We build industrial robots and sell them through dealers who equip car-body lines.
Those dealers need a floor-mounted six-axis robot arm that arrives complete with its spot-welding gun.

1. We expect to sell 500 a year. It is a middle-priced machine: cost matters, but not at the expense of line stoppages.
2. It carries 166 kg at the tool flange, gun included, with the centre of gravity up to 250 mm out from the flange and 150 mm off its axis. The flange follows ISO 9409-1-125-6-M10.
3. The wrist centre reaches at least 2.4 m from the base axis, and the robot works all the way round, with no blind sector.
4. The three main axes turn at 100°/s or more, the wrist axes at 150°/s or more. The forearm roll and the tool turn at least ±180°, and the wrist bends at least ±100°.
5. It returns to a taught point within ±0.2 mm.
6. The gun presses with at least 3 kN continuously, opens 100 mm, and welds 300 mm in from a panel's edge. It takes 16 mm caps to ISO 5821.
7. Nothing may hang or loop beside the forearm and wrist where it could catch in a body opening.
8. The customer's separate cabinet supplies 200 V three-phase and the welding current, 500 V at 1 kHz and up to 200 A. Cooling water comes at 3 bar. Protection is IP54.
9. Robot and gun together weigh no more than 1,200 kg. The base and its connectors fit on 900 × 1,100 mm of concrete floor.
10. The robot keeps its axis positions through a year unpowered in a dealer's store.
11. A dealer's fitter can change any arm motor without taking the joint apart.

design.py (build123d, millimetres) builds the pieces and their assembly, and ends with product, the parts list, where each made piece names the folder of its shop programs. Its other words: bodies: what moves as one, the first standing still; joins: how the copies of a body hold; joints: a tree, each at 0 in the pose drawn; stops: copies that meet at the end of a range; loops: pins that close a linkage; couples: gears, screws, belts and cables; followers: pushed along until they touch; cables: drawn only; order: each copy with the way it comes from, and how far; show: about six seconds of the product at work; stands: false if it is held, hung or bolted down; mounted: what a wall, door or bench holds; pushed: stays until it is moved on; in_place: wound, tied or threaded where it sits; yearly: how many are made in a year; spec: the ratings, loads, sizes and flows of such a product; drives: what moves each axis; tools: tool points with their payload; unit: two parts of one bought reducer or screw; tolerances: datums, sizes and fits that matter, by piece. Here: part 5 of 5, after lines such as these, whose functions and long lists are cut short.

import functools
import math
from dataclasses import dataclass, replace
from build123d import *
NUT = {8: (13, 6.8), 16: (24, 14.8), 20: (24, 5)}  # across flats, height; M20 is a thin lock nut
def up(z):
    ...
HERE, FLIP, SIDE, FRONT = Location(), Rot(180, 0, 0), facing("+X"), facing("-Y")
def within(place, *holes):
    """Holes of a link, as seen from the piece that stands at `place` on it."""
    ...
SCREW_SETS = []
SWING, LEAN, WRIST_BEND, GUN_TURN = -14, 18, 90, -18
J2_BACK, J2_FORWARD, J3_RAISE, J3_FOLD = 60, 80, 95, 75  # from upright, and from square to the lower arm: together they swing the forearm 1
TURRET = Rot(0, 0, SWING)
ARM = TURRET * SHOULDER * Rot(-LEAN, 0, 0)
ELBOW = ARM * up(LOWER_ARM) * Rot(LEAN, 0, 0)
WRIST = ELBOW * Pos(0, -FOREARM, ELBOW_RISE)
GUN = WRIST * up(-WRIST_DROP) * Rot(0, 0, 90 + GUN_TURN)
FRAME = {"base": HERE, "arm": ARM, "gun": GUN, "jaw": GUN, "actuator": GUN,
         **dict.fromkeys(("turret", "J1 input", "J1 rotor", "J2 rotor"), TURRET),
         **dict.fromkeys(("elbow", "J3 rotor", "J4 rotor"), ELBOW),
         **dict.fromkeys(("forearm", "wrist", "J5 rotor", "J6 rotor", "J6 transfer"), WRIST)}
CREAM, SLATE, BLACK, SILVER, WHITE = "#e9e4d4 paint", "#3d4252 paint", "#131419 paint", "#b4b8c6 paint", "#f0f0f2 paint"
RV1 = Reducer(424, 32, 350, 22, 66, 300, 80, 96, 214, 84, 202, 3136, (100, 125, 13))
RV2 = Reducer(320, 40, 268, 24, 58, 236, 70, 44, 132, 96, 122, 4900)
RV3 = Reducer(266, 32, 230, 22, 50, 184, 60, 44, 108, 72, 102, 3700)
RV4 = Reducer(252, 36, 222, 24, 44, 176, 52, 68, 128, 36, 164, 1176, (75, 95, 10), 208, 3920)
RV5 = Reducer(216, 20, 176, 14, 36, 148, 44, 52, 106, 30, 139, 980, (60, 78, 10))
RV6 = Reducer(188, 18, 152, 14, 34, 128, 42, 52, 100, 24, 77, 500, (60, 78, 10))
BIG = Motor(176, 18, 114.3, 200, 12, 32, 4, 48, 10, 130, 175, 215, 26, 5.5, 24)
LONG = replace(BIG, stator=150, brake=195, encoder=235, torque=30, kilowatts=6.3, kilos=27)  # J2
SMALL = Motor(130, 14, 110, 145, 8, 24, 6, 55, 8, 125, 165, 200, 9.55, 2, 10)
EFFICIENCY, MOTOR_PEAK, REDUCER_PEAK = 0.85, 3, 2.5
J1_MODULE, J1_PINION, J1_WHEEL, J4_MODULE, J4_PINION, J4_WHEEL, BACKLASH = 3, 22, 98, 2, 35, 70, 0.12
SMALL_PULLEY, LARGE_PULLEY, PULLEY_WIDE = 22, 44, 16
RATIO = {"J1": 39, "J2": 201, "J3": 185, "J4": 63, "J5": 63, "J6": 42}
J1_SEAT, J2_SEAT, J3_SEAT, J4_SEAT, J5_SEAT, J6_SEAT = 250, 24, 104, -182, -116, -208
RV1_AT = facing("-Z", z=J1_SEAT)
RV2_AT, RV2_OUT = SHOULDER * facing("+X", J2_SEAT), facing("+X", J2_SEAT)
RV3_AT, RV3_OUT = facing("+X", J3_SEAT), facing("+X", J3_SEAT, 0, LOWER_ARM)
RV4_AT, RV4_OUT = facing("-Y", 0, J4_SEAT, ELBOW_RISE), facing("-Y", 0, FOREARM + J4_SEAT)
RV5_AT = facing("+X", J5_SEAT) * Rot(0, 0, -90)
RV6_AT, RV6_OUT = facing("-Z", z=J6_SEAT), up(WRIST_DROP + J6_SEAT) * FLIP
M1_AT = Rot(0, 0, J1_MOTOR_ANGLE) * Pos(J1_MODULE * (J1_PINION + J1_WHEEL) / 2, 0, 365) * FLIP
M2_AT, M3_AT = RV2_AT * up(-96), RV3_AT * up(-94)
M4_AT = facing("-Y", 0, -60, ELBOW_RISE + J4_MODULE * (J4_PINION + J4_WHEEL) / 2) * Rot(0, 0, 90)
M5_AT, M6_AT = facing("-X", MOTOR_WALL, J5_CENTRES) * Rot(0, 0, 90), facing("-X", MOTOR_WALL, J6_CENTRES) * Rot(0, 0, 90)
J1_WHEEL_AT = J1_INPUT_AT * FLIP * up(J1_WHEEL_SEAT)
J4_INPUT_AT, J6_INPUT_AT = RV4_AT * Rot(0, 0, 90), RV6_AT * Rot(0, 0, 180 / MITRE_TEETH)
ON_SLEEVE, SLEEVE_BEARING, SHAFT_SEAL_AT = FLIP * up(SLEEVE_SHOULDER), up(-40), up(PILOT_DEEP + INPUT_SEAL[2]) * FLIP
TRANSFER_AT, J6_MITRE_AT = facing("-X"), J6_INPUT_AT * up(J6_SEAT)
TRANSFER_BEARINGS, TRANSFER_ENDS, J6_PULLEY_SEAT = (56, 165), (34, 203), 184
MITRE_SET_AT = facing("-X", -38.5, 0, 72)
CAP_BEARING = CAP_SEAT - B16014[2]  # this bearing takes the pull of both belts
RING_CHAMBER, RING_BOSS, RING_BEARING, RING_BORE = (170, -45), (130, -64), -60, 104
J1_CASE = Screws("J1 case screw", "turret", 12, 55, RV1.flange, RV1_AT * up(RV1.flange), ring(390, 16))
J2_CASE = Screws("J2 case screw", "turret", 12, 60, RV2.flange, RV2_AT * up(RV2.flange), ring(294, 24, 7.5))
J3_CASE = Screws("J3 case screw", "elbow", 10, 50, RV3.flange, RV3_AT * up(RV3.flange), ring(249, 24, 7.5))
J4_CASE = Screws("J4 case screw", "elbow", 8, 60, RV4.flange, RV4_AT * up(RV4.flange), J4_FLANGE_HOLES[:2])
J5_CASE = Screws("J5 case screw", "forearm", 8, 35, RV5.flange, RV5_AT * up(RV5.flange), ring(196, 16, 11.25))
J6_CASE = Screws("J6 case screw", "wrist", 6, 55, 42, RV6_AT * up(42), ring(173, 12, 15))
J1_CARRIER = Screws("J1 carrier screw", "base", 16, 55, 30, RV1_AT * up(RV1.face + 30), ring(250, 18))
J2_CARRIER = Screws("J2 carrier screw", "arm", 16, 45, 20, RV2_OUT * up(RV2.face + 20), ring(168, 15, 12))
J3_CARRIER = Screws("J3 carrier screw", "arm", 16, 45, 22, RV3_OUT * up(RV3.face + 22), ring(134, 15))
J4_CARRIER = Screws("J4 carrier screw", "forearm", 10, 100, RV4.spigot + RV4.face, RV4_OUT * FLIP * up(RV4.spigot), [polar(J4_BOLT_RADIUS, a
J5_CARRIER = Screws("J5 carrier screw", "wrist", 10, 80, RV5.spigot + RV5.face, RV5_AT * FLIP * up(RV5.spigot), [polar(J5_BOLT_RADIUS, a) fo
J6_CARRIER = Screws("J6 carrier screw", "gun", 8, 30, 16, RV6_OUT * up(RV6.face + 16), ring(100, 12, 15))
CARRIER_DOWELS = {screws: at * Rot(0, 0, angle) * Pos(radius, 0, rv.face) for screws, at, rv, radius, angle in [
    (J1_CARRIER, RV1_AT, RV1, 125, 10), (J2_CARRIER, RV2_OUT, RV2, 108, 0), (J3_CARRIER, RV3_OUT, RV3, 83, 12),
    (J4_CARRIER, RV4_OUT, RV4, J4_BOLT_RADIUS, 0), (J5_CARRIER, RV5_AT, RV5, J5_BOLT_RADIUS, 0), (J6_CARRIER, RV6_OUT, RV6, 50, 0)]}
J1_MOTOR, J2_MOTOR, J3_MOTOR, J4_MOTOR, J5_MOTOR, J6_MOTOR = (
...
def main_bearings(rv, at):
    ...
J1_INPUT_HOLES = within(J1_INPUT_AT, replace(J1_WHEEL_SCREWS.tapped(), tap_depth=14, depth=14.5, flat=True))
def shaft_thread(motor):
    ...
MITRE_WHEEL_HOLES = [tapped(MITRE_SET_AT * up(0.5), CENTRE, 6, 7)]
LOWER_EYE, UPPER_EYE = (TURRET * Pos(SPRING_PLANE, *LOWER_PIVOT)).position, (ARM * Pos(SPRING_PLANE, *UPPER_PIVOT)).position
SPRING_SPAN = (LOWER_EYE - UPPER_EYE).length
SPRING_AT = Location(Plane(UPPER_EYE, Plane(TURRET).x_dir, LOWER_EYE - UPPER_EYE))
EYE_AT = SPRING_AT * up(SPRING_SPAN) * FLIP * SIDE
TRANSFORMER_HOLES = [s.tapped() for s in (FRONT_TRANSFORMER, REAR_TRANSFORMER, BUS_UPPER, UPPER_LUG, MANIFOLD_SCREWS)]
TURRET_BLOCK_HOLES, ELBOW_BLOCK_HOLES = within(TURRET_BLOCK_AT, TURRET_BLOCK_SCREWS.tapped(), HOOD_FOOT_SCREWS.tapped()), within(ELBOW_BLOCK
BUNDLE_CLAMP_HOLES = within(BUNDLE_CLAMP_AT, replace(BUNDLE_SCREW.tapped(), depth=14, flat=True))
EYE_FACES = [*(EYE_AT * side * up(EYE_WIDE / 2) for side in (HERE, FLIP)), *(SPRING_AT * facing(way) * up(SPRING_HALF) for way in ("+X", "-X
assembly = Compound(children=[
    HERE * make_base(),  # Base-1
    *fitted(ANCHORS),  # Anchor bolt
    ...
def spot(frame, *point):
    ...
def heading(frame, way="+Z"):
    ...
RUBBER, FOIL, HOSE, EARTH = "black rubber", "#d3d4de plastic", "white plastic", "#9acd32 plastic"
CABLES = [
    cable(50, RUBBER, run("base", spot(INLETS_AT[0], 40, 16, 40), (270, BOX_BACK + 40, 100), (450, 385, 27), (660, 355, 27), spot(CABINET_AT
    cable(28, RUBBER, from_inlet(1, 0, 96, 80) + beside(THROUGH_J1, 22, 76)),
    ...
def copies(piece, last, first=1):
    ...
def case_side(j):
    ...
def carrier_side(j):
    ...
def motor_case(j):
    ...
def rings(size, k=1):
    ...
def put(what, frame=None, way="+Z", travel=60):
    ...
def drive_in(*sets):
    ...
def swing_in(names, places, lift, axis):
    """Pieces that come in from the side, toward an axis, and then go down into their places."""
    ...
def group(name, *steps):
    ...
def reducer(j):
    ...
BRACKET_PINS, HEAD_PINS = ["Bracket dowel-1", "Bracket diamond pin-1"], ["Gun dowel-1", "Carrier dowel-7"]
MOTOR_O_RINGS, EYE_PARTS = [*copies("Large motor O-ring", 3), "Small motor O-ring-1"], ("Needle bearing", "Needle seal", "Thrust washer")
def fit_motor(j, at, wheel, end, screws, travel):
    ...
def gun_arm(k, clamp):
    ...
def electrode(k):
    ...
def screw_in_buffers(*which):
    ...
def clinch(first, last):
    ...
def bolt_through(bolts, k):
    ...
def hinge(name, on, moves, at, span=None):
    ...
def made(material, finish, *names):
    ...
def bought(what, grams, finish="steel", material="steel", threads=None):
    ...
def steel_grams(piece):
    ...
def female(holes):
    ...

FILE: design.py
def male(d, pitch, start, end):
    return [{"male": True, "d": d, "pitch": pitch, "from": [0, 0, start], "to": [0, 0, end]}]


def reducer_pieces(j, rv, kilos, holes, input_grams, input_holes=()):
    name = f"{'hollow ' if rv.input_bearing else ''}cycloidal reducer {rv.torque} N m, ratio {RATIO[j]}, with main bearings, seals and input gear"
    if rv.moment:
        name += f", on taper rollers for a tilting moment of {rv.moment} N m, {2 * rv.moment} N m momentary"
    return {f"{j} reducer case": bought(name, 350 * kilos, CREAM if j == "J1" else "blackened steel"), f"{j} reducer carrier": bought(name, 540 * kilos, threads=female(holes)),
            f"{j} reducer crank": bought(name, steel_grams(make_reducer_crank(rv))), f"{j} main bearing": bought(name, steel_grams(main_bearings(rv, HERE)[0])),
            f"{j} output seal": bought(name, 3 * kilos, "#5a2f2a rubber", "rubber FKM"), f"{j} O-ring": bought(name, 6, RUBBER, "rubber NBR"), f"{j} face O-ring": bought(name, 2, RUBBER, "rubber NBR"),
            f"{j} input gear": bought(name, input_grams, threads=female(input_holes)), **({} if j in ("J2", "J3") else {f"{j} input bearing": bought(name, 310 if j == "J1" else 100)})}


def motor_pieces(j, motor):
    name = f"AC servomotor 200 V {motor.kilowatts} kW {motor.torque} N m, to 4000 rpm, with shaft seal, thermal protector, 24 V brake, absolute encoder and angled plugs"
    return {f"{j} motor {part}": bought(name, share * motor.kilos, "steel" if part == "rotor" else BLACK, threads=female(shaft_thread(motor)) if part == "rotor" else None)
            for part, share in (("stator", 580), ("rotor", 230), ("brake", 165), ("encoder", 25))}


def drive(j, motor, stage, rv, speed):
    """The lesser of what the motor gives through its gearing and what the reducer bears."""
    given = round(motor.torque * stage * RATIO[j] * EFFICIENCY)
    return {"joint": j, "by": [f"{j} motor stator-1", f"{j} motor rotor-1"], "rated": min(given, rv.torque), "peak": min(MOTOR_PEAK * given, REDUCER_PEAK * rv.torque), "speed": speed, "brake": True}


product = {
    "name": "Six-axis spot-welding robot with servo gun",
    "yearly": 500,
    "pieces": {
        **made("ductile iron", CREAM, "Base", "Turret", "Lower arm", "Balancer bracket"),
        **made("aluminium A356", CREAM, "Elbow housing", "Forearm", "Wrist body", "Belt cover", "Cover carrier"),
        **made("aluminium A356", BLACK, "Board box"),
        **made("aluminium A356", SLATE, "Motor cover", "Cable cover", "Wrist hood"),
        **made("mild steel S235", CREAM, "Connector hood", "Junction box"),
        **made("structural steel S355", CREAM, "Harness shelf", "Harness bow"),
        **made("structural steel S355", BLACK, "Peg guide", "Rear guide"),
        **made("structural steel S355", SLATE, "Cable guard"),
        **made("mild steel S235", BLACK, "Connector plate", "Battery lid", "Upper harness plate", "Lower harness plate", "Front guide"),
        **made("mild steel S235", SLATE, "Pin keeper"),
        **made("mild steel S235", WHITE, "Pivot cap", "Pinch guard"),
        **made("mild steel S235", "chrome", "J1 cable tube", "J4 cable tube", "Wrist cable tube"),
        **made("PA6", "black plastic", "J4 liner", "J5 liner", "J6 liner", "Window liner"),
        **made("mild steel S235", "steel", "Needle spacer"),
        **made("structural steel S355", "zinc steel", "Nut bar"),
        **made("aluminium 5052-H32", CREAM, "Shoulder cover", "Elbow cover"),
        **made("aluminium 6061-T6", CREAM, "J4 ring", "J6 collar"),
        **made("aluminium 6061-T6", "aluminium", "Bearing cap", "Wrist cable duct"),
        **made("aluminium 6061-T6", SILVER, "Gun arm"),
        **made("aluminium 7075-T6", "aluminium", "J5 pulley", "J6 pulley"),
        **made("aluminium 7075-T6", SILVER, "Head plate", "Side plate", "Rear side plate", "Lever plate"),
        **made("alloy steel 42CrMo4", "steel", "J1 centre gear", "J1 pinion", "J4 gear", "J4 pinion"),
        **made("case-hardening steel 16MnCr5", "blackened steel", "Lower pin", "Upper pin"),
        **made("steel C45", "blackened steel", "Stop block", "Rod eye", "Gun adapter"),
        **made("alloy steel 42CrMo4", "blackened steel", "Stop peg"),
        **made("alloy steel 42CrMo4", "steel", "Transfer shaft", "Drive tube"),
        **made("alloy steel 42CrMo4", "zinc steel", "Tool flange", "Trunnion", "Pivot pin"),
        **made("copper", "copper", "Electrode holder", "Electrode shank", "Bus bar"),
        **made("phenolic laminate", "#4a3526 plastic", "Insulator", "Jaw insulator"),
        **made("brass C360", "brass", "Water head", "Tube foot"),
        **made("copper", "copper", "Water tube", "Cap tube"),
        **made("FR4", "green plastic", "Encoder board"),
        **reducer_pieces("J1", RV1, 75, carrier_holes(RV1, J1_CARRIER, TURRET * RV1_AT), 2900, J1_INPUT_HOLES),
        **reducer_pieces("J2", RV2, 50, carrier_holes(RV2, J2_CARRIER, Rot(LEAN, 0, 0) * RV2_OUT), 520),
        **reducer_pieces("J3", RV3, 33, carrier_holes(RV3, J3_CARRIER, RV3_OUT * Rot(0, 0, LEAN)), 520),
        **reducer_pieces("J4", RV4, 18, [], 1100),
        **reducer_pieces("J5", RV5, 11, [], 670),
        **reducer_pieces("J6", RV6, 8, carrier_holes(RV6, J6_CARRIER, GUN.inverse() * WRIST * RV6_AT), 670),
        **{name: piece for k, motor in enumerate((BIG, LONG, BIG, SMALL, SMALL, SMALL), 1) for name, piece in motor_pieces(f"J{k}", motor).items()},
        **{f"Bearing {size} {side} ring": bought(f"sealed ball bearing {size}-2RS C3", grams) for size, grams in ((6820, 155), (6817, 135), (6814, 70), (6813, 65)) for side in ("inner", "outer")},
        **{f"Bearing 16014 {side} ring": bought("ball bearing 16014 C3", grams) for side, grams in (("inner", 130), ("outer", 310))},  # open, in the reducer's grease
        **{f"Bearing 6205 {side} ring": {"bought": "BEARING 6205"} for side in ("inner", "outer")},  # sealed, 2RS, with C3 clearance
        **{s.name: {"bought": f"ISO4762 M{s.size}x{s.length}", "finish": s.finish} for s in SCREW_SETS},
        "Anchor bolt": bought("floor anchor M20 with socket head, the part above the floor", 165, "blackened steel"),
        "Anchor washer": {"bought": "ISO7089 M20", "finish": "blackened steel"},
        "Clinch nut": {"bought": "CLINCH M5"},
        "Mitre set screw": {"bought": "ISO4026 M6x6"},
        "Bracket dowel": {"bought": "ISO2338 16x32"},
        "Bracket diamond pin": bought("hardened locating pin 16 m6 x 32 with diamond head", 42),
        "Earth lug": bought("earth ring terminal M8, tinned copper", 6, "zinc steel", "copper"),
        "Toothed washer": bought("toothed lock washer DIN 6798 A 8.4", 1, "zinc steel"),  # drawn without its teeth
        "Earth nut": {"bought": "ISO4032 M8", "finish": "zinc steel"},
        "Arm sleeve": bought("insulating sleeve 16 x 19 x 63", 7, "#4a3526 plastic", "phenolic laminate"),
        "Arm nut": {"bought": "ISO4032 M16", "finish": "blackened steel"},
        "Flange dowel": {"bought": "ISO2338 10x20"},
        "Rod pin": {"bought": "ISO2338 20x100"},
        "End washer": bought("shaft end washer 8.4 x 36 x 3", 22),
        "Arm washer": bought("hardened washer 17 x 36 x 3", 18, "blackened steel"),
        "Needle bearing": bought("needle roller bearing NK35/20, 35 x 45 x 20", 70),
        "Needle seal": bought("radial lip seal 35 x 45 x 4", 4, RUBBER, "rubber NBR"),
        "Thrust washer": bought("bronze thrust washer 36 x 49 x 2.5", 19, "bronze", "phosphor bronze"),
        "Pivot bush": bought("flanged bronze bush 25 x 32 x 20", 65, "bronze", "phosphor bronze"),
        "Carrier dowel": bought("hardened locating pin 8 m6 x 20 with diamond head", 6),
        "Key": bought("parallel key DIN 6885-1 8 x 7 x 20", 8),
        "Low key": bought("parallel key DIN 6885-3 8 x 5 x 18", 5),
        "Shim ring": bought("shim ring DIN 988 45 x 55 x 1", 6),
        "J5 input seal": bought("radial lip seal 70 x 78 x 5", 9, RUBBER, "rubber NBR"),
        "Transfer seal": bought("radial lip seal 30 x 52 x 7", 16, RUBBER, "rubber NBR"),
        "Duct O-ring": bought("O-ring 90 x 2", 1, RUBBER, "rubber NBR"),
        "Tube seal": bought("radial lip seal 85 x 110 x 12", 60, RUBBER, "rubber NBR"),
        "Shaft seal": bought("radial lip seal 50 x 70 x 10", 25, RUBBER, "rubber NBR"),
        "J4 tube seal": bought("radial lip seal 65 x 85 x 10", 35, RUBBER, "rubber NBR"),
        "J6 tube seal": bought("radial lip seal 50 x 58 x 4", 5, RUBBER, "rubber NBR"),
        "Large motor O-ring": bought("O-ring 110 x 2", 1, RUBBER, "rubber NBR"),
        "Small motor O-ring": bought("O-ring 106 x 2", 1, RUBBER, "rubber NBR"),
        "Elbow O-ring": bought("O-ring 210 x 2.5", 4, RUBBER, "rubber NBR"),
        "Cap O-ring": bought("O-ring 150 x 2.5", 3, RUBBER, "rubber NBR"),
        "Grease plug": bought("socket pipe plug DIN 906 M10 x 1", 4, "blackened steel", threads=male(10, 1, 0, -8)),
        "Drain plug": bought("socket pipe plug DIN 906 M16 x 1.5", 12, "blackened steel", threads=male(*DRAIN_PLUG[:2], 0, -DRAIN_PLUG[2])),
        "Grease nipple": bought("flush grease nipple DIN 3405 M10 x 1", 5, "blackened steel", threads=male(10, 1, 0, -6)),
        "Gun dowel": {"bought": "ISO2338 8x20"},
        "Pull dowel": bought("dowel with draw thread ISO 8735 10 x 30", 16),
        "Mount washer": {"bought": "ISO7089 M10", "finish": "blackened steel"},
        "Water manifold": bought("brass water manifold, supply and return, each with three push-in branches", 1500, BLACK, "brass"),
        "Buffer": bought("urethane buffer 40 x 15 with M8 stud", 45, RUBBER, "rubber", male(8, 1.25, 0, -10)),
        "Grommet": bought("grommet 19 x 30", 6, RUBBER, "rubber"),
        "Blind grommet": bought("blind grommet 30", 8, RUBBER, "rubber"),
        "Inlet": bought("modular heavy-duty connector IP65, socket with keyed plug and hood, 600 V, 9 poles of 40 A, 26 of 16 A and 42 for signals", 900, BLACK, "aluminium"),
        "Welding inlet": bought("heavy-duty connector IP65, socket with keyed plug and hood, 690 V, 2 poles of 200 A, earth and a signal pair", 1100, BLACK, "aluminium"),
        "Water union": bought("push-in bulkhead union M20 x 1.5 for hose 12", 60, "zinc steel", "brass", male(*GLAND_THREAD[:2], 0, -UNION_LONG)),
        "Union nut": bought("lock nut M20 x 1.5", 8, "zinc steel", "brass", [{**male(*GLAND_THREAD[:2], 0, NUT[20][1])[0], "male": False}]),
        "Cable gland": bought("cable gland IP68 M20 x 1.5 with long thread and O-ring, for 7 to 13", 35, "zinc steel", "brass", male(*GLAND_THREAD[:2], 0, -GLAND_THREAD[2])),
        "Lid O-ring": bought("O-ring 136 x 2.5", 3, RUBBER, "rubber EPDM"),
        "User socket block": bought("distribution block IP67 with keyed sockets, 105 x 72 x 56", 450, "black plastic", "PA6", female(within(USER_BLOCK_AT, USER_BLOCK_SCREWS.tapped()))),
        "Turret socket block": bought("harness distribution block IP67 with keyed sockets, 200 A terminals and two water unions, 152 x 70 x 60", 900, "black plastic", "PA6", female(TURRET_BLOCK_HOLES)),
        "Turret harness hood": bought("flanged side-entry hood IP67 with gland for a 58 conduit", 450, "aluminium", "aluminium"),
        "Elbow socket block": bought("harness distribution block IP67 with keyed sockets, 200 A terminals, two water unions and side-entry hood, 185 x 132 x 60", 2100, "black plastic", "PA6", female(ELBOW_BLOCK_HOLES)),
        "Harness clamp": bought("rubber-lined conduit saddle clamp 58, 16 wide", 100, "zinc steel"),
        "Cable tie": bought("cable tie 4.8 x 250", 2, "black plastic", "PA6"),
        "Lock sign": bought("self-adhesive aluminium sign 76 x 18 x 1, prop the arm and fit the locking pin before this motor leaves", 4, "#f2c200 paint", "aluminium"),
        "Bundle clamp": bought("rubber-lined two-screw pipe clamp 40 to 43 with M10 nut", 80, "zinc steel", threads=female(BUNDLE_CLAMP_HOLES)),
        "Bundle clamp lining": bought("rubber-lined two-screw pipe clamp 40 to 43 with M10 nut", 16, RUBBER, "rubber EPDM"),
        "Cable grip": bought("slit rubber cable bush with collar, 34 x 46 x 35", 30, RUBBER, "rubber NBR"),
        "Balancer cylinder": bought("nitrogen gas spring 35 kN, stroke 100", 11500, SLATE),
        "Balancer rod": bought("nitrogen gas spring 35 kN, stroke 100", 3900, "blackened steel", threads=male(ROD_STUD[0], 3, SPRING_SPAN - EYE_TOP, SPRING_SPAN - EYE_TOP + ROD_STUD[1])),
        "J5 motor pulley": bought("flanged timing pulley 22-8M-15, bore 24, hub out", 420),
        "J6 motor pulley": bought("flanged timing pulley 22-8M-15, bore 24, hub in", 420),
        "J5 belt": bought("carbon-cord timing belt 760-8M-15", 55, RUBBER, "rubber"),
        "J6 belt": bought("carbon-cord timing belt 1040-8M-15", 75, RUBBER, "rubber"),
        "Mitre pinion": bought("hardened mitre gear, module 2.5, 32 teeth, bore 25, with keyway", 420),
        "Mitre wheel": bought("hardened hollow mitre gear, module 2.5, 32 teeth, bore 65, with keyway and M6 set screw hole", 900, threads=female(MITRE_WHEEL_HOLES)),
        "Actuator body": bought("servo gun actuator 200 V 1.5 kW with ball screw, brake and encoder, 7 kN, stroke 80", 17000, BLACK),
        "Actuator rod": bought("servo gun actuator 200 V 1.5 kW with ball screw, brake and encoder, 7 kN, stroke 80", 3000, "blackened steel"),
        "Transformer": bought("water-cooled welding transformer 500 V 1 kHz 90 kVA with diodes and thermostat", 21000, WHITE, threads=female(TRANSFORMER_HOLES)),
        "Jumper lug": bought("crimped copper jumper lug, two holes, with tinned palm", 380, "copper", "copper"),
        "Water elbow": bought("extended banjo push-in elbow M10 x 1 with O-ring groove", 80, BLACK, "brass", male(10, 1, -ELBOW_NECK, -ELBOW_NECK - 6)),
        "Port O-ring": {"bought": "ORING 10x1.5", "finish": RUBBER, "material": "rubber EPDM"},
        "Electrode cap": bought("electrode cap ISO 5821 16 x 20, CuCrZr", 24, "copper", "copper"),
    },

    "bodies": {body: [*names, *(name for s in SCREW_SETS if s.body == body for name in s.names),
                      *(f"Carrier dowel-{k}" for k, s in enumerate(CARRIER_DOWELS, 1) if s.body == body)] for body, names in {
        "base": ["Base-1", *carrier_side("J1")],
        "peg": ["Stop peg-1", *copies("Buffer", 2)],
        "turret": ["Turret-1", *case_side("J1"), *case_side("J2"), *motor_case("J1"), *motor_case("J2"), "Bearing 6820 outer ring-1", "Tube seal-1", "Shaft seal-1", "Stop block-1", *copies("Buffer", 4, 3),
                   "Cable guard-1", "Harness shelf-1", "Harness bow-1", "Turret socket block-1", "Turret harness hood-1",
                   "Balancer bracket-1", *BRACKET_PINS, "Lower pin-1", "Grease nipple-1", *copies("Grease plug", 4), *MOTOR_O_RINGS[:2], "Lock sign-1"],
        "J1 input": ["J1 input gear-1", "J1 centre gear-1", "Bearing 6820 inner ring-1"],
        "J1 rotor": ["J1 motor rotor-1", "J1 pinion-1", "End washer-1"],
        "J2 rotor": ["J2 motor rotor-1", "J2 input gear-1"],
        "arm": ["Lower arm-1", *carrier_side("J2"), *carrier_side("J3"), "Shoulder cover-1", "Elbow cover-1", "Upper harness plate-1", "Lower harness plate-1", *copies("Harness clamp", 3), "Upper pin-1", "Pin keeper-1",
                "Grease nipple-2", *copies("Cable tie", len(TIES))],
        "balancer": ["Balancer cylinder-1", *(name for piece in EYE_PARTS for name in copies(piece, 4, 3))],
        "balancer rod": ["Balancer rod-1", "Rod eye-1", "Needle spacer-1", *(name for piece in EYE_PARTS for name in copies(piece, 2))],
        "elbow": ["Elbow housing-1", *case_side("J3"), *case_side("J4"), *motor_case("J3"), *motor_case("J4"), "Shaft seal-2", "J4 tube seal-1", "Junction box-1", "Grommet-1", "User socket block-1", *copies("Buffer", 6, 5),
                  "Front guide-1", "Rear guide-1", "Elbow socket block-1", "J4 ring-1", "Bearing 6817 outer ring-1", *copies("Grease plug", 8, 5), *copies("Grease plug", 16, 15), "Elbow O-ring-1", *MOTOR_O_RINGS[2:], "Lock sign-2"],
        "J3 rotor": ["J3 motor rotor-1", "J3 input gear-1"],
        "J4 input": ["J4 input gear-1", "J4 gear-1", "Bearing 6817 inner ring-1"],
        "J4 rotor": ["J4 motor rotor-1", "J4 pinion-1", "End washer-2"],
        "forearm": ["Forearm-1", *carrier_side("J4"), *case_side("J5"), *motor_case("J5"), *motor_case("J6"), "J4 cable tube-1", "J4 liner-1", "Bearing cap-1", "Bearing 16014 outer ring-1", "J5 belt-1", "J6 belt-1",
                    "Belt cover-1", "Motor cover-1", "Cover carrier-1", "Cable cover-1", *copies("Grease plug", 10, 9), "Cap O-ring-1", "J5 input seal-1", *copies("Nut bar", 4), "Bundle clamp-1", "Bundle clamp lining-1"],
        "J5 input": ["J5 input gear-1", "J5 pulley-1", "Bearing 16014 inner ring-1", "Bearing 6205 outer ring-2", "Transfer seal-1"],
        "J5 rotor": ["J5 motor rotor-1", "J5 motor pulley-1", "End washer-3"],
        "J6 rotor": ["J6 motor rotor-1", "J6 motor pulley-1", "End washer-4"],
        "wrist": ["Wrist body-1", *carrier_side("J5"), *case_side("J6"), "Wrist hood-1", "J6 collar-1", "Bearing 6205 outer ring-1", "Bearing 6814 outer ring-1", "Bearing 6813 outer ring-1", *copies("Grease plug", 14, 11),
                  "Shim ring-1", "Wrist cable duct-1", "Duct O-ring-1", "J6 tube seal-1", "J5 liner-1"],
        "J6 transfer": ["Transfer shaft-1", "J6 pulley-1", "Mitre pinion-1", *copies("Key", 2), *copies("Bearing 6205 inner ring", 2), "End washer-5"],
        "J6 input": ["J6 input gear-1", "Drive tube-1", "Mitre wheel-1", "Mitre set screw-1", "Low key-1", "Bearing 6814 inner ring-1", "Bearing 6813 inner ring-1"],
        "gun": ["Tool flange-1", *carrier_side("J6"), "Wrist cable tube-1", "J6 liner-1", "Cable grip-1", *copies("Window liner", 2),
                "Flange dowel-1", "Gun adapter-1", "Head plate-1", "Side plate-1", "Rear side plate-1", *copies("Insulator", 2), "Gun arm-1",
                *electrode(1), *HEAD_PINS, *copies("Pull dowel", 2), *copies("Mount washer", 3), "Water manifold-1",
                *copies("Water elbow", 2), *copies("Port O-ring", 2), *copies("Arm washer", 8), *copies("Arm nut", 4), "Pivot pin-1", "Pivot cap-1", "Pinch guard-1",
                *copies("Trunnion", 2), "Transformer-1", "Bus bar-1", "Jumper lug-1", *copies("Arm sleeve", 4)],
        "jaw": [*copies("Lever plate", 2), "Gun arm-2", *electrode(2), *copies("Jaw insulator", 2), *copies("Water elbow", 4, 3), *copies("Port O-ring", 4, 3), *copies("Arm washer", 16, 9),
                *copies("Arm nut", 8, 5), *copies("Pivot bush", 2), "Rod pin-1", "Jumper lug-2", *copies("Arm sleeve", 8, 5)],
        "actuator": ["Actuator body-1"],
        "actuator rod": ["Actuator rod-1"],
    }.items()},
    "joins": [
        *([*pair, "press"] for pair in [
            ("J1 cable tube-1", "Base-1"), ("J4 cable tube-1", "Forearm-1"), ("Wrist cable tube-1", "Tool flange-1"), ("Cable grip-1", "Wrist cable tube-1"),
            ("Tube seal-1", "Turret-1"), ("Shaft seal-1", "Turret-1"), ("Shaft seal-2", "Elbow housing-1"), ("J4 tube seal-1", "Elbow housing-1"),
            (rings(6820)[0], "J1 input gear-1"), (rings(6817)[0], "J4 input gear-1"), (rings(16014)[0], "J5 input gear-1"), (rings(6814)[0], "J6 input gear-1"), (rings(6813)[0], "Drive tube-1"),
            *((name, "Transfer shaft-1") for name in (*copies("Bearing 6205 inner ring", 2), "Mitre pinion-1", "J6 pulley-1")), ("J5 input seal-1", "Bearing cap-1"), ("Transfer seal-1", "J5 input gear-1"),
            *zip(copies("Carrier dowel", 6), ("Base-1", "Lower arm-1", "Lower arm-1", "Forearm-1", "Wrist body-1", "Tool flange-1")),
            ("J4 gear-1", "J4 input gear-1"), ("J5 pulley-1", "J5 input gear-1"), ("Drive tube-1", "J6 input gear-1"), ("Mitre wheel-1", "Drive tube-1"),
            *(pair for piece in EYE_PARTS[:2] for pair in zip(copies(piece, 4), ["Rod eye-1"] * 2 + ["Balancer cylinder-1"] * 2)),
            *zip(copies("Pivot bush", 2), copies("Lever plate", 2)), *zip(["Rod pin-1"] * 2, copies("Lever plate", 2)), ("Flange dowel-1", "Tool flange-1"), *zip(HEAD_PINS, ["Gun adapter-1"] * 2),
            *zip(copies("Pull dowel", 2), ["Head plate-1"] * 2),
            ("J6 tube seal-1", "Wrist cable duct-1"), *zip(BRACKET_PINS, ["Turret-1"] * 2), *zip(copies("Clinch nut", 16), ["Connector plate-1"] * 12 + ["Connector hood-1"] * 4),
            *zip(copies("Electrode shank", 2), copies("Electrode holder", 2)), *zip(copies("Electrode cap", 2), copies("Electrode shank", 2))]),  # these two are tapers that twist off
        *([*pair, "glue"] for pair in [("J4 liner-1", "J4 cable tube-1"), ("J5 liner-1", "Wrist cable duct-1"), ("J6 liner-1", "Wrist cable tube-1"), *zip(copies("Window liner", 2), ["Gun adapter-1"] * 2),
                                           ("Lock sign-1", "Turret-1"), ("Lock sign-2", "Elbow housing-1")]),
        ["Blind grommet-1", "Connector hood-1", "snap"], ["Grommet-1", "Junction box-1", "snap"],
        *([f"Electrode holder-{k}", f"Gun arm-{k}", "clamp"] for k in (1, 2)),
        *([f"{a}-{k}", f"{b}-{k}", "solder"] for k in (1, 2)
          for a, b in (("Water head", "Electrode holder"), ("Tube foot", "Electrode holder"), ("Water tube", "Water head"), ("Water tube", "Tube foot"), ("Cap tube", "Tube foot"))),
    ],
    "joints": [
        hinge("J1", "base", "turret", up(J1_SEAT), [-180 - SWING, 180 - SWING]),
        hinge("J2", "turret", "arm", TURRET * RV2_AT, [LEAN - J2_BACK, LEAN + J2_FORWARD]),
        hinge("J3", "arm", "elbow", ELBOW * RV3_AT, [-J3_RAISE - LEAN, J3_FOLD - LEAN]),
        hinge("J4", "elbow", "forearm", ELBOW * RV4_AT, [-210, 210]),
        hinge("J5", "forearm", "wrist", WRIST * RV5_AT, [-120 - WRIST_BEND, 120 - WRIST_BEND]),
        hinge("J6", "wrist", "gun", WRIST * RV6_AT, [GUN_TURN - 205, GUN_TURN + 205]),
        hinge("J1 input", "turret", "J1 input", TURRET * J1_WHEEL_AT), hinge("J1 rotor", "turret", "J1 rotor", TURRET * M1_AT * FLIP),
        hinge("J2 rotor", "turret", "J2 rotor", TURRET * M2_AT), hinge("J3 rotor", "elbow", "J3 rotor", ELBOW * M3_AT),
        hinge("J4 input", "elbow", "J4 input", ELBOW * RV4_AT * up(RING_BEARING)), hinge("J4 rotor", "elbow", "J4 rotor", ELBOW * M4_AT),
        hinge("J5 input", "forearm", "J5 input", WRIST * RV5_AT * up(CAP_BEARING)), hinge("J5 rotor", "forearm", "J5 rotor", WRIST * M5_AT * FLIP),
        hinge("J6 input", "wrist", "J6 input", WRIST * RV6_AT * SLEEVE_BEARING), hinge("J6 transfer", "wrist", "J6 transfer", WRIST * TRANSFER_AT * up(TRANSFER_BEARINGS[0])),
        hinge("J6 rotor", "forearm", "J6 rotor", WRIST * M6_AT),
        {"name": "stop peg", "type": "slide", "on": "base", "moves": "peg", "at": PEG_AT.position, "axis": heading(PEG_AT, "+X"), "range": [-PEG_TRAVEL, PEG_TRAVEL]},
        hinge("balancer swing", "arm", "balancer", SPRING_AT * SIDE, [-54, 24]),
        {"name": "balancer stroke", "type": "slide", "on": "balancer", "moves": "balancer rod", "at": spot(SPRING_AT, 0, 0, SPRING_LONG), "axis": heading(SPRING_AT), "range": SPRING_TRAVEL},
        hinge("jaw", "gun", "jaw", GUN * PIVOT_AT * FLIP, [0, 15]),
        hinge("trunnion", "gun", "actuator", GUN * TRUNNIONS_AT[1], [0, 9]),
        {"name": "gun stroke", "type": "slide", "on": "actuator", "moves": "actuator rod", "at": spot(GUN * ACTUATOR_AT, 0, 0, 100), "axis": heading(GUN * ACTUATOR_AT, "-Z"), "range": [0, GUN_STROKE]},
    ],
    "stops": [*({"joint": "stop peg", "at": at, "between": ["Stop peg-1", "Peg guide-1"]} for at in (-PEG_TRAVEL, PEG_TRAVEL)),
              {"joint": "gun stroke", "at": 0, "between": copies("Electrode cap", 2)}, {"joint": "gun stroke", "at": GUN_STROKE, "between": ["Actuator rod-1", "Actuator body-1"]}],
    "loops": [{"between": ["balancer rod", "turret"], "at": LOWER_EYE, "axis": heading(TURRET, "+X")},
              {"between": ["actuator rod", "jaw"], "at": spot(GUN * FRONT, *ROD_PIN), "axis": heading(GUN, "+Y")}],
    "followers": [{"joint": "stop peg", "between": [buffer, "Stop block-1"], "pushed": True} for buffer in copies("Buffer", 2)],
    "couples": [
        *({"follows": f"{j} {part}", "drive": j, "ratio": sign * RATIO[j], "between": [f"{j} input gear-1", f"{j} reducer crank-1"], "unit": True}
          for j, part, sign in (("J1", "input", 1), ("J2", "rotor", 1), ("J3", "rotor", -1), ("J4", "input", -1), ("J5", "input", -1), ("J6", "input", -1))),
        {"follows": "J1 rotor", "drive": "J1 input", "ratio": -J1_WHEEL / J1_PINION, "between": ["J1 pinion-1", "J1 centre gear-1"]},
        {"follows": "J4 rotor", "drive": "J4 input", "ratio": -J4_WHEEL / J4_PINION, "between": ["J4 pinion-1", "J4 gear-1"]},
        {"follows": "J5 rotor", "drive": "J5 input", "between": ["J5 motor pulley-1", "J5 pulley-1"], "belt": "J5 belt-1"},
        {"follows": "J6 transfer", "drive": "J6 input", "ratio": -1, "between": ["Mitre pinion-1", "Mitre wheel-1"]},  # J5 also carries this shaft round, which the J6 motor makes up for
        {"follows": "J6 rotor", "drive": "J6 transfer", "between": ["J6 motor pulley-1", "J6 pulley-1"], "belt": "J6 belt-1"},
    ],
    "drives": [
        drive("J1", BIG, J1_WHEEL / J1_PINION, RV1, 125),
        drive("J2", LONG, 1, RV2, 115),  # at full reach the gas spring takes 4100 N m more
        drive("J3", BIG, 1, RV3, 121),
        drive("J4", SMALL, J4_WHEEL / J4_PINION, RV4, 180),
        drive("J5", SMALL, LARGE_PULLEY / SMALL_PULLEY, RV5, 173),
        {**drive("J6", SMALL, LARGE_PULLEY / SMALL_PULLEY, RV6, 260), "with": "J5"},
        {"joint": "gun stroke", "by": ["Actuator body-1", "Actuator rod-1"], "rated": 7000, "peak": 10000, "speed": 250, "brake": True},
    ],
    "tools": [{"on": "Tool flange-1", "at": GUN.position, "payload_kg": 166}],
    "cables": CABLES,
    "order": [
        put("Base-1"), put("J1 cable tube-1", HERE), put("Carrier dowel-1", HERE), put("Stop peg-1", HERE), put("Peg guide-1", HERE, travel=110), *drive_in(GUIDE_SCREWS),  # on an open stand, so that it is reached from below
        *screw_in_buffers(1, 2), put("Drain plug-1", DRAIN_AT), put("Earth lug-1", EARTHS_AT[0]), put("Toothed washer-1", EARTHS_AT[0]), *drive_in(EARTH_SCREW),
        group("turret", put("Turret-1"),
              group("J1 reducer", put(reducer("J1")), put("J1 centre gear-1", HERE), *drive_in(J1_WHEEL_SCREWS), put(rings(6820), HERE)),
              put("@J1 reducer", HERE, "-Z", 120), *drive_in(J1_CASE), put("Stop block-1", HERE, "-Z", 160), *drive_in(STOP_SCREWS),
              *screw_in_buffers(3, 4)),
        put("@turret", HERE, travel=240), *drive_in(J1_CARRIER), put("Tube seal-1", HERE),
        *fit_motor("J1", TURRET * M1_AT, "J1 pinion-1", J1_END, J1_MOTOR, 80),
        put(reducer("J2"), TURRET, "+X", 240), *drive_in(J2_CASE), put("Shaft seal-1", TURRET, "-X"),
        *fit_motor("J2", TURRET * M2_AT, "J2 input gear-1", J2_END, J2_MOTOR, 100), put("Lock sign-1", TURRET, "-X"),

        put("Cable guard-1", HERE), *drive_in(GUARD_SCREWS),
        group("shelf", put("Harness shelf-1"), put("Turret socket block-1", HERE), *drive_in(TURRET_BLOCK_SCREWS), put("Turret harness hood-1", HERE), *drive_in(HOOD_FOOT_SCREWS),
              put("Harness bow-1", HERE), *drive_in(BOW_SCREWS)),
        {"put": ["@shelf"], "from": heading(TURRET * Rot(0, 0, 60), "+X"), "travel": 200}, *drive_in(SHELF_SCREWS),
        group("lower arm", put("Lower arm-1"), put(copies("Carrier dowel", 3, 2), ARM, "-X")), put("@lower arm", ARM, "+X", 200), *drive_in(J2_CARRIER),
        {"put": ["Shoulder cover-1"], "path": [heading(ARM, "+X") * 20, heading(TURRET, "-Y") * 400]}, *drive_in(SHOULDER_SCREWS),
        group("balancer", put(["Balancer cylinder-1", "Balancer rod-1"]), put("Rod eye-1", SPRING_AT), put("Needle spacer-1", EYE_AT),
              *(put(f"{piece}-{k}", at) for piece in EYE_PARTS for k, at in enumerate(EYE_FACES, 1) if (piece, k) != ("Thrust washer", 3))),
        {"put": ["@balancer"], "path": [heading(TURRET, "-Y") * 130, heading(HERE, "-Z") * 110, heading(TURRET, "-Y") * 400]},  # empty; it is charged once both pins are in
        put("Thrust washer-3", ARM, "+X"), put("Upper pin-1", ARM, "+X", 200), put("Grease nipple-2", ARM, "+X"), put("Pin keeper-1", ARM, "+X"), *drive_in(KEEPER_SCREWS),
        put(BRACKET_PINS, ARM, "+X"), put("Balancer bracket-1", ARM, "+X"), put("Lower pin-1", ARM, "+X", 160), put("Grease nipple-1", ARM, "+X"), *drive_in(BRACKET_SCREWS, PIN_SCREWS),
        group("elbow", put("Elbow housing-1"), *screw_in_buffers(5, 6), put(reducer("J3"), ELBOW, "+X", 110), *drive_in(J3_CASE), put("Shaft seal-2", ELBOW, "-X", 160),
              *fit_motor("J3", ELBOW * M3_AT, "J3 input gear-1", J3_END, J3_MOTOR, 240), put("Lock sign-2", ELBOW, "-X")),
        put("@elbow", ELBOW, "-X"), *drive_in(J3_CARRIER), put("Elbow cover-1", ARM * HEAD_AT), *drive_in(ELBOW_SCREWS),
        group("forearm", put("Forearm-1"), put("J4 cable tube-1", WRIST, "+Y"), put("Carrier dowel-4", WRIST, "+Y"),
              put(reducer("J4"), WRIST, "+Y", 240), *drive_in(J4_CARRIER),
              group("J4 input", put("J4 input gear-1"), put(rings(6817), WRIST, "+Y"), put("J4 ring-1", WRIST, "+Y", 140), put("J4 gear-1", WRIST, "+Y")),  # pressed with the input gear standing on an anvil
              put("@J4 input", WRIST, "+Y", 240), *swing_in(J4_CASE.names, J4_CASE.places, J4_CASE.length + 11, ELBOW * RV4_AT), put("Elbow O-ring-1", WRIST, "+Y", 170),
              put(reducer("J5"), WRIST, "+X", 300), *drive_in(J5_CASE),
              group("wrist", put("Wrist body-1"), put("Carrier dowel-5", WRIST, "-X"), group("transfer shaft", put("Transfer shaft-1"), put(rings(6205), WRIST, "+X"), put("Key-1", WRIST)),
                    put("@transfer shaft", WRIST, "-X"), put("Mitre pinion-1", WRIST, "+X", 130), put("Shim ring-1", WRIST, "-X", 140),
                    group("J6 input", put("J6 input gear-1"), put(rings(6814), WRIST), put("Drive tube-1", WRIST),
                          put(rings(6813), WRIST), put("Low key-1", WRIST * J6_INPUT_AT, "+X"), put("Mitre wheel-1", WRIST), put("Mitre set screw-1", WRIST * J6_MITRE_AT * MITRE_SET_AT)),
                    put("@J6 input", WRIST, "-Z", 190), put(reducer("J6"), WRIST, "-Z"), put("J6 collar-1", WRIST, "-Z", 80), *drive_in(J6_CASE)),
              put("@wrist", WRIST, "+X", 320), *drive_in(J5_CARRIER),
              group("J5 input", put("J5 input gear-1"), put(rings(16014), WRIST, "-X"),
                    group("J5 cap", put("Bearing cap-1"), put("Cap O-ring-1", WRIST, "+X", 12), put("J5 input seal-1", WRIST, "-X")), put("@J5 cap", WRIST, "-X"),
                    put("J5 pulley-1", WRIST, "-X"), put("Transfer seal-1", WRIST, "-X")),
              put("@J5 input", WRIST, "-X", 110), *drive_in(J5_CAP),
              put(rings(6205, 2), WRIST, "-X"), put("Key-2", WRIST), put("J6 pulley-1", WRIST, "-X"), put("End washer-5", WRIST, "-X"), *drive_in(PULLEY_END),  # an anvil backs the shaft through the duct's bore
              group("duct", put("Wrist cable duct-1"), put("J6 tube seal-1", WRIST, "-Z"), put("Duct O-ring-1", WRIST, "-X", 90)), put("@duct", WRIST, "+X", 150),
              put("Wrist hood-1", WRIST, "+X", 170), *drive_in(WRIST_HOOD_SCREWS), put("J5 liner-1", WRIST, "+X", 80),
              put(copies("Nut bar", 4), WRIST, "-X"), *fit_motor("J5", WRIST * M5_AT, "J5 motor pulley-1", J5_END, J5_MOTOR, 330), *fit_motor("J6", WRIST * M6_AT, "J6 motor pulley-1", J6_END, J6_MOTOR, 330),
              {"put": ["J5 belt-1"], "in_place": "wound"}, {"put": ["J6 belt-1"], "in_place": "wound"},  # endless: hooked on the small pulley and slid over the flangeless large one
              put("Belt cover-1", WRIST, "-X", 70), *drive_in(BELT_SCREWS)),
        put("@forearm", ELBOW, "-Y", 240), *swing_in(RING_SCREWS.names, RING_SCREWS.places, RING_SCREWS.length + 11, ELBOW * RV4_AT), put("J4 tube seal-1", ELBOW, "+Y", 90), put("J4 liner-1", ELBOW, "+Y", 240),
        *fit_motor("J4", ELBOW * M4_AT, "J4 pinion-1", J4_END, J4_MOTOR, 280),
        group("flange", put("Tool flange-1"), put("Wrist cable tube-1", GUN), put("J6 liner-1", GUN, travel=230), put("Carrier dowel-6", GUN), put("Flange dowel-1", GUN, "-Z")), put("@flange", GUN, "-Z", 240), *drive_in(J6_CARRIER),
        {"put": ["Bundle clamp-1", "Bundle clamp lining-1"], "path": [heading(WRIST, "+X") * 5, heading(WRIST, "-Y") * 270, heading(WRIST, "+X") * 200]}, *drive_in(BUNDLE_SCREW),  # it is drawn tight on the bundle first
        put("Cable grip-1", GUN, "-Z"), put("Gun adapter-1", GUN, "-Z"), *drive_in(ADAPTER_SCREWS), *(put(f"Window liner-{k}", GUN * at) for k, at in enumerate(WINDOWS_AT, 1)),
        put(HEAD_PINS, GUN, "-Z"), put("Head plate-1", GUN, "-Z"), *drive_in(HEAD_SCREWS),
        group("gun", *gun_arm(1, FIXED_CLAMP), put("Bus bar-1", GUN, "-X"), *drive_in(BUS_LOWER), put("Transformer-1", GUN, "+X"), *drive_in(BUS_UPPER), put("Jumper lug-1", GUN, "-X"), *drive_in(UPPER_LUG),
              put("Water manifold-1", GUN), put(MANIFOLD_SCREWS.names, GUN, travel=80),
              put("Insulator-1", GUN, "-Y"), put("Insulator-2", GUN, "+Y"), put("Side plate-1", GUN, "-Y"), put("Rear side plate-1", GUN, "+Y"),
              *drive_in(FRONT_TRANSFORMER, REAR_TRANSFORMER), *bolt_through(FIXED_BOLTS, 1),
              put(["Actuator body-1", "Actuator rod-1"], GUN * ACTUATOR_AT, "-Z", 420), *(put(f"Trunnion-{k + 1}", GUN * at) for k, at in enumerate(TRUNNIONS_AT)), *drive_in(FRONT_TRUNNION, REAR_TRUNNION),
              group("jaw", *gun_arm(2, MOVING_CLAMP), put("Jumper lug-2", GUN, "+X"), *drive_in(LOWER_LUG),
                    *(put(f"{piece}-{k}", GUN, way) for piece in ("Jaw insulator", "Lever plate", "Pivot bush") for k, way in ((1, "-Y"), (2, "+Y"))), *bolt_through(MOVING_BOLTS, 2)),
              put("@jaw", GUN, "-X", 300), put("Pivot pin-1", GUN, "+Y", 160), put("Pivot cap-1", GUN, "-Y"), put("Pinch guard-1", GUN, "-Y"), *drive_in(PIVOT_SCREWS, PINCH_SCREWS), put("Rod pin-1", GUN, "-Y", 110)),
        put("@gun", GUN, "-Z"), put(copies("Pull dowel", 2), GUN, "+Y"), put(copies("Mount washer", 3), GUN, "+Y"), *drive_in(PLATE_SCREWS),
        *(put(f"Grease plug-{k + 1}", FRAME[body] * at, travel=20) for k, (body, at, _) in enumerate(GREASE)),
        put("Cover carrier-1", WRIST, "+X"), *drive_in(CARRIER_SCREWS),
        put("Cable cover-1", WRIST, "+X", 70), put("Motor cover-1", WRIST, "+X", 110), *drive_in(CABLE_COVER_SCREWS, MOTOR_COVER_SCREWS),
        put("Front guide-1", ELBOW, travel=90), put("Rear guide-1", ELBOW, "-X", 80), *drive_in(FRONT_GUIDE_SCREWS, REAR_GUIDE_SCREWS),
        put("Elbow socket block-1", ELBOW, "+Y", 80), *drive_in(ELBOW_BLOCK_SCREWS),
        group("junction box", put("Junction box-1"), put("Grommet-1", ELBOW, "-X"), put("User socket block-1", ELBOW, travel=170), *drive_in(USER_BLOCK_SCREWS)),
        put("@junction box", ELBOW, "-Y", 200), *drive_in(JUNCTION_RIGHT, JUNCTION_LEFT),
        put(["Upper harness plate-1", "Lower harness plate-1"], ARM, "+X"), put(copies("Harness clamp", 3), ARM, "+X"), *drive_in(UPPER_CLAMPS, LOWER_CLAMPS),
        {"put": copies("Cable tie", len(TIES)), "in_place": "tied"},
        group("connector box", put("Connector plate-1"), *clinch(1, 12), put(["Inlet-1", "Welding inlet-1", *copies("Water union", 2)], HERE, "+Y"), *drive_in(INLET_SCREWS), put(copies("Union nut", 2), HERE, "-Y", 30),
              put("Earth lug-2", HERE), put("Toothed washer-2", HERE), *drive_in(PLATE_EARTH), put("Earth nut-1", HERE, "-Z", 20),
              group("hood", put("Connector hood-1"), *clinch(13, 16), put("Board box-1", HERE), put(copies("Cable gland", 2), HERE, "-X", 20), put("Encoder board-1", HERE), *drive_in(BASE_BOARD),
                    put("Lid O-ring-1", HERE), put("Battery lid-1", HERE), *drive_in(LID_SCREWS)),
              put("@hood", HERE, travel=170), *drive_in(BACK_RIGHT, BACK_LEFT)),
        put("@connector box", HERE, "+Y", 150), *drive_in(HOOD_SCREWS), put("Blind grommet-1", HERE, "+X"),
        *swing_in(copies("Anchor washer", 8), ANCHORS.places, 10, HERE), *swing_in(ANCHORS.names, ANCHORS.places, ANCHORS.length + 2, HERE),
    ],
    "show": [
        {"move": {"gun stroke": 65}, "seconds": 0.5},
        {"move": {"J1": 40, "J2": 38, "J3": -12, "J5": -100, "J6": 72}, "seconds": 1.4},
        {"move": {"gun stroke": 0}, "seconds": 0.4}, {"move": {"gun stroke": 50}, "seconds": 0.4},
        {"move": {"J1": -25, "J2": 24, "J3": -20, "J4": 70, "J5": -45, "J6": -40}, "seconds": 1.4},
        {"move": {"gun stroke": 0}, "seconds": 0.4}, {"move": {"gun stroke": 50}, "seconds": 0.4},
        {"move": {"J1": 0, "J2": 0, "J3": 0, "J4": 0, "J5": 0, "J6": 0, "gun stroke": 0}, "seconds": 1.3},
    ],
    "tolerances": {"together": [["Rear side plate", "Head plate"]]},  # the pull dowels carry the gun's moment, so both stay round, and their holes are reamed through the pair at assembly
    "stands": False,
    "mounted": ["Base-1", *ANCHORS.names],
    "spec": {"grams": 1050000, "volts": 200, "mates": [["Tool flange-1", "PCD 125"]],  # 960 kg of arm, and an estimated 90 kg of gun
             "ip": 54,  # gear chambers, motors, plugs and the board box are each sealed; the hoods and covers only guard them
             "flows": [{"of": "water", "bar": 3, "in": spot(GUN * feed, 18, 0, OUTLET_RISE), "out": spot(GUN * drain, 18, 0, OUTLET_RISE), "bore": 4} for feed, drain in WATER_ELBOWS_AT]},
}
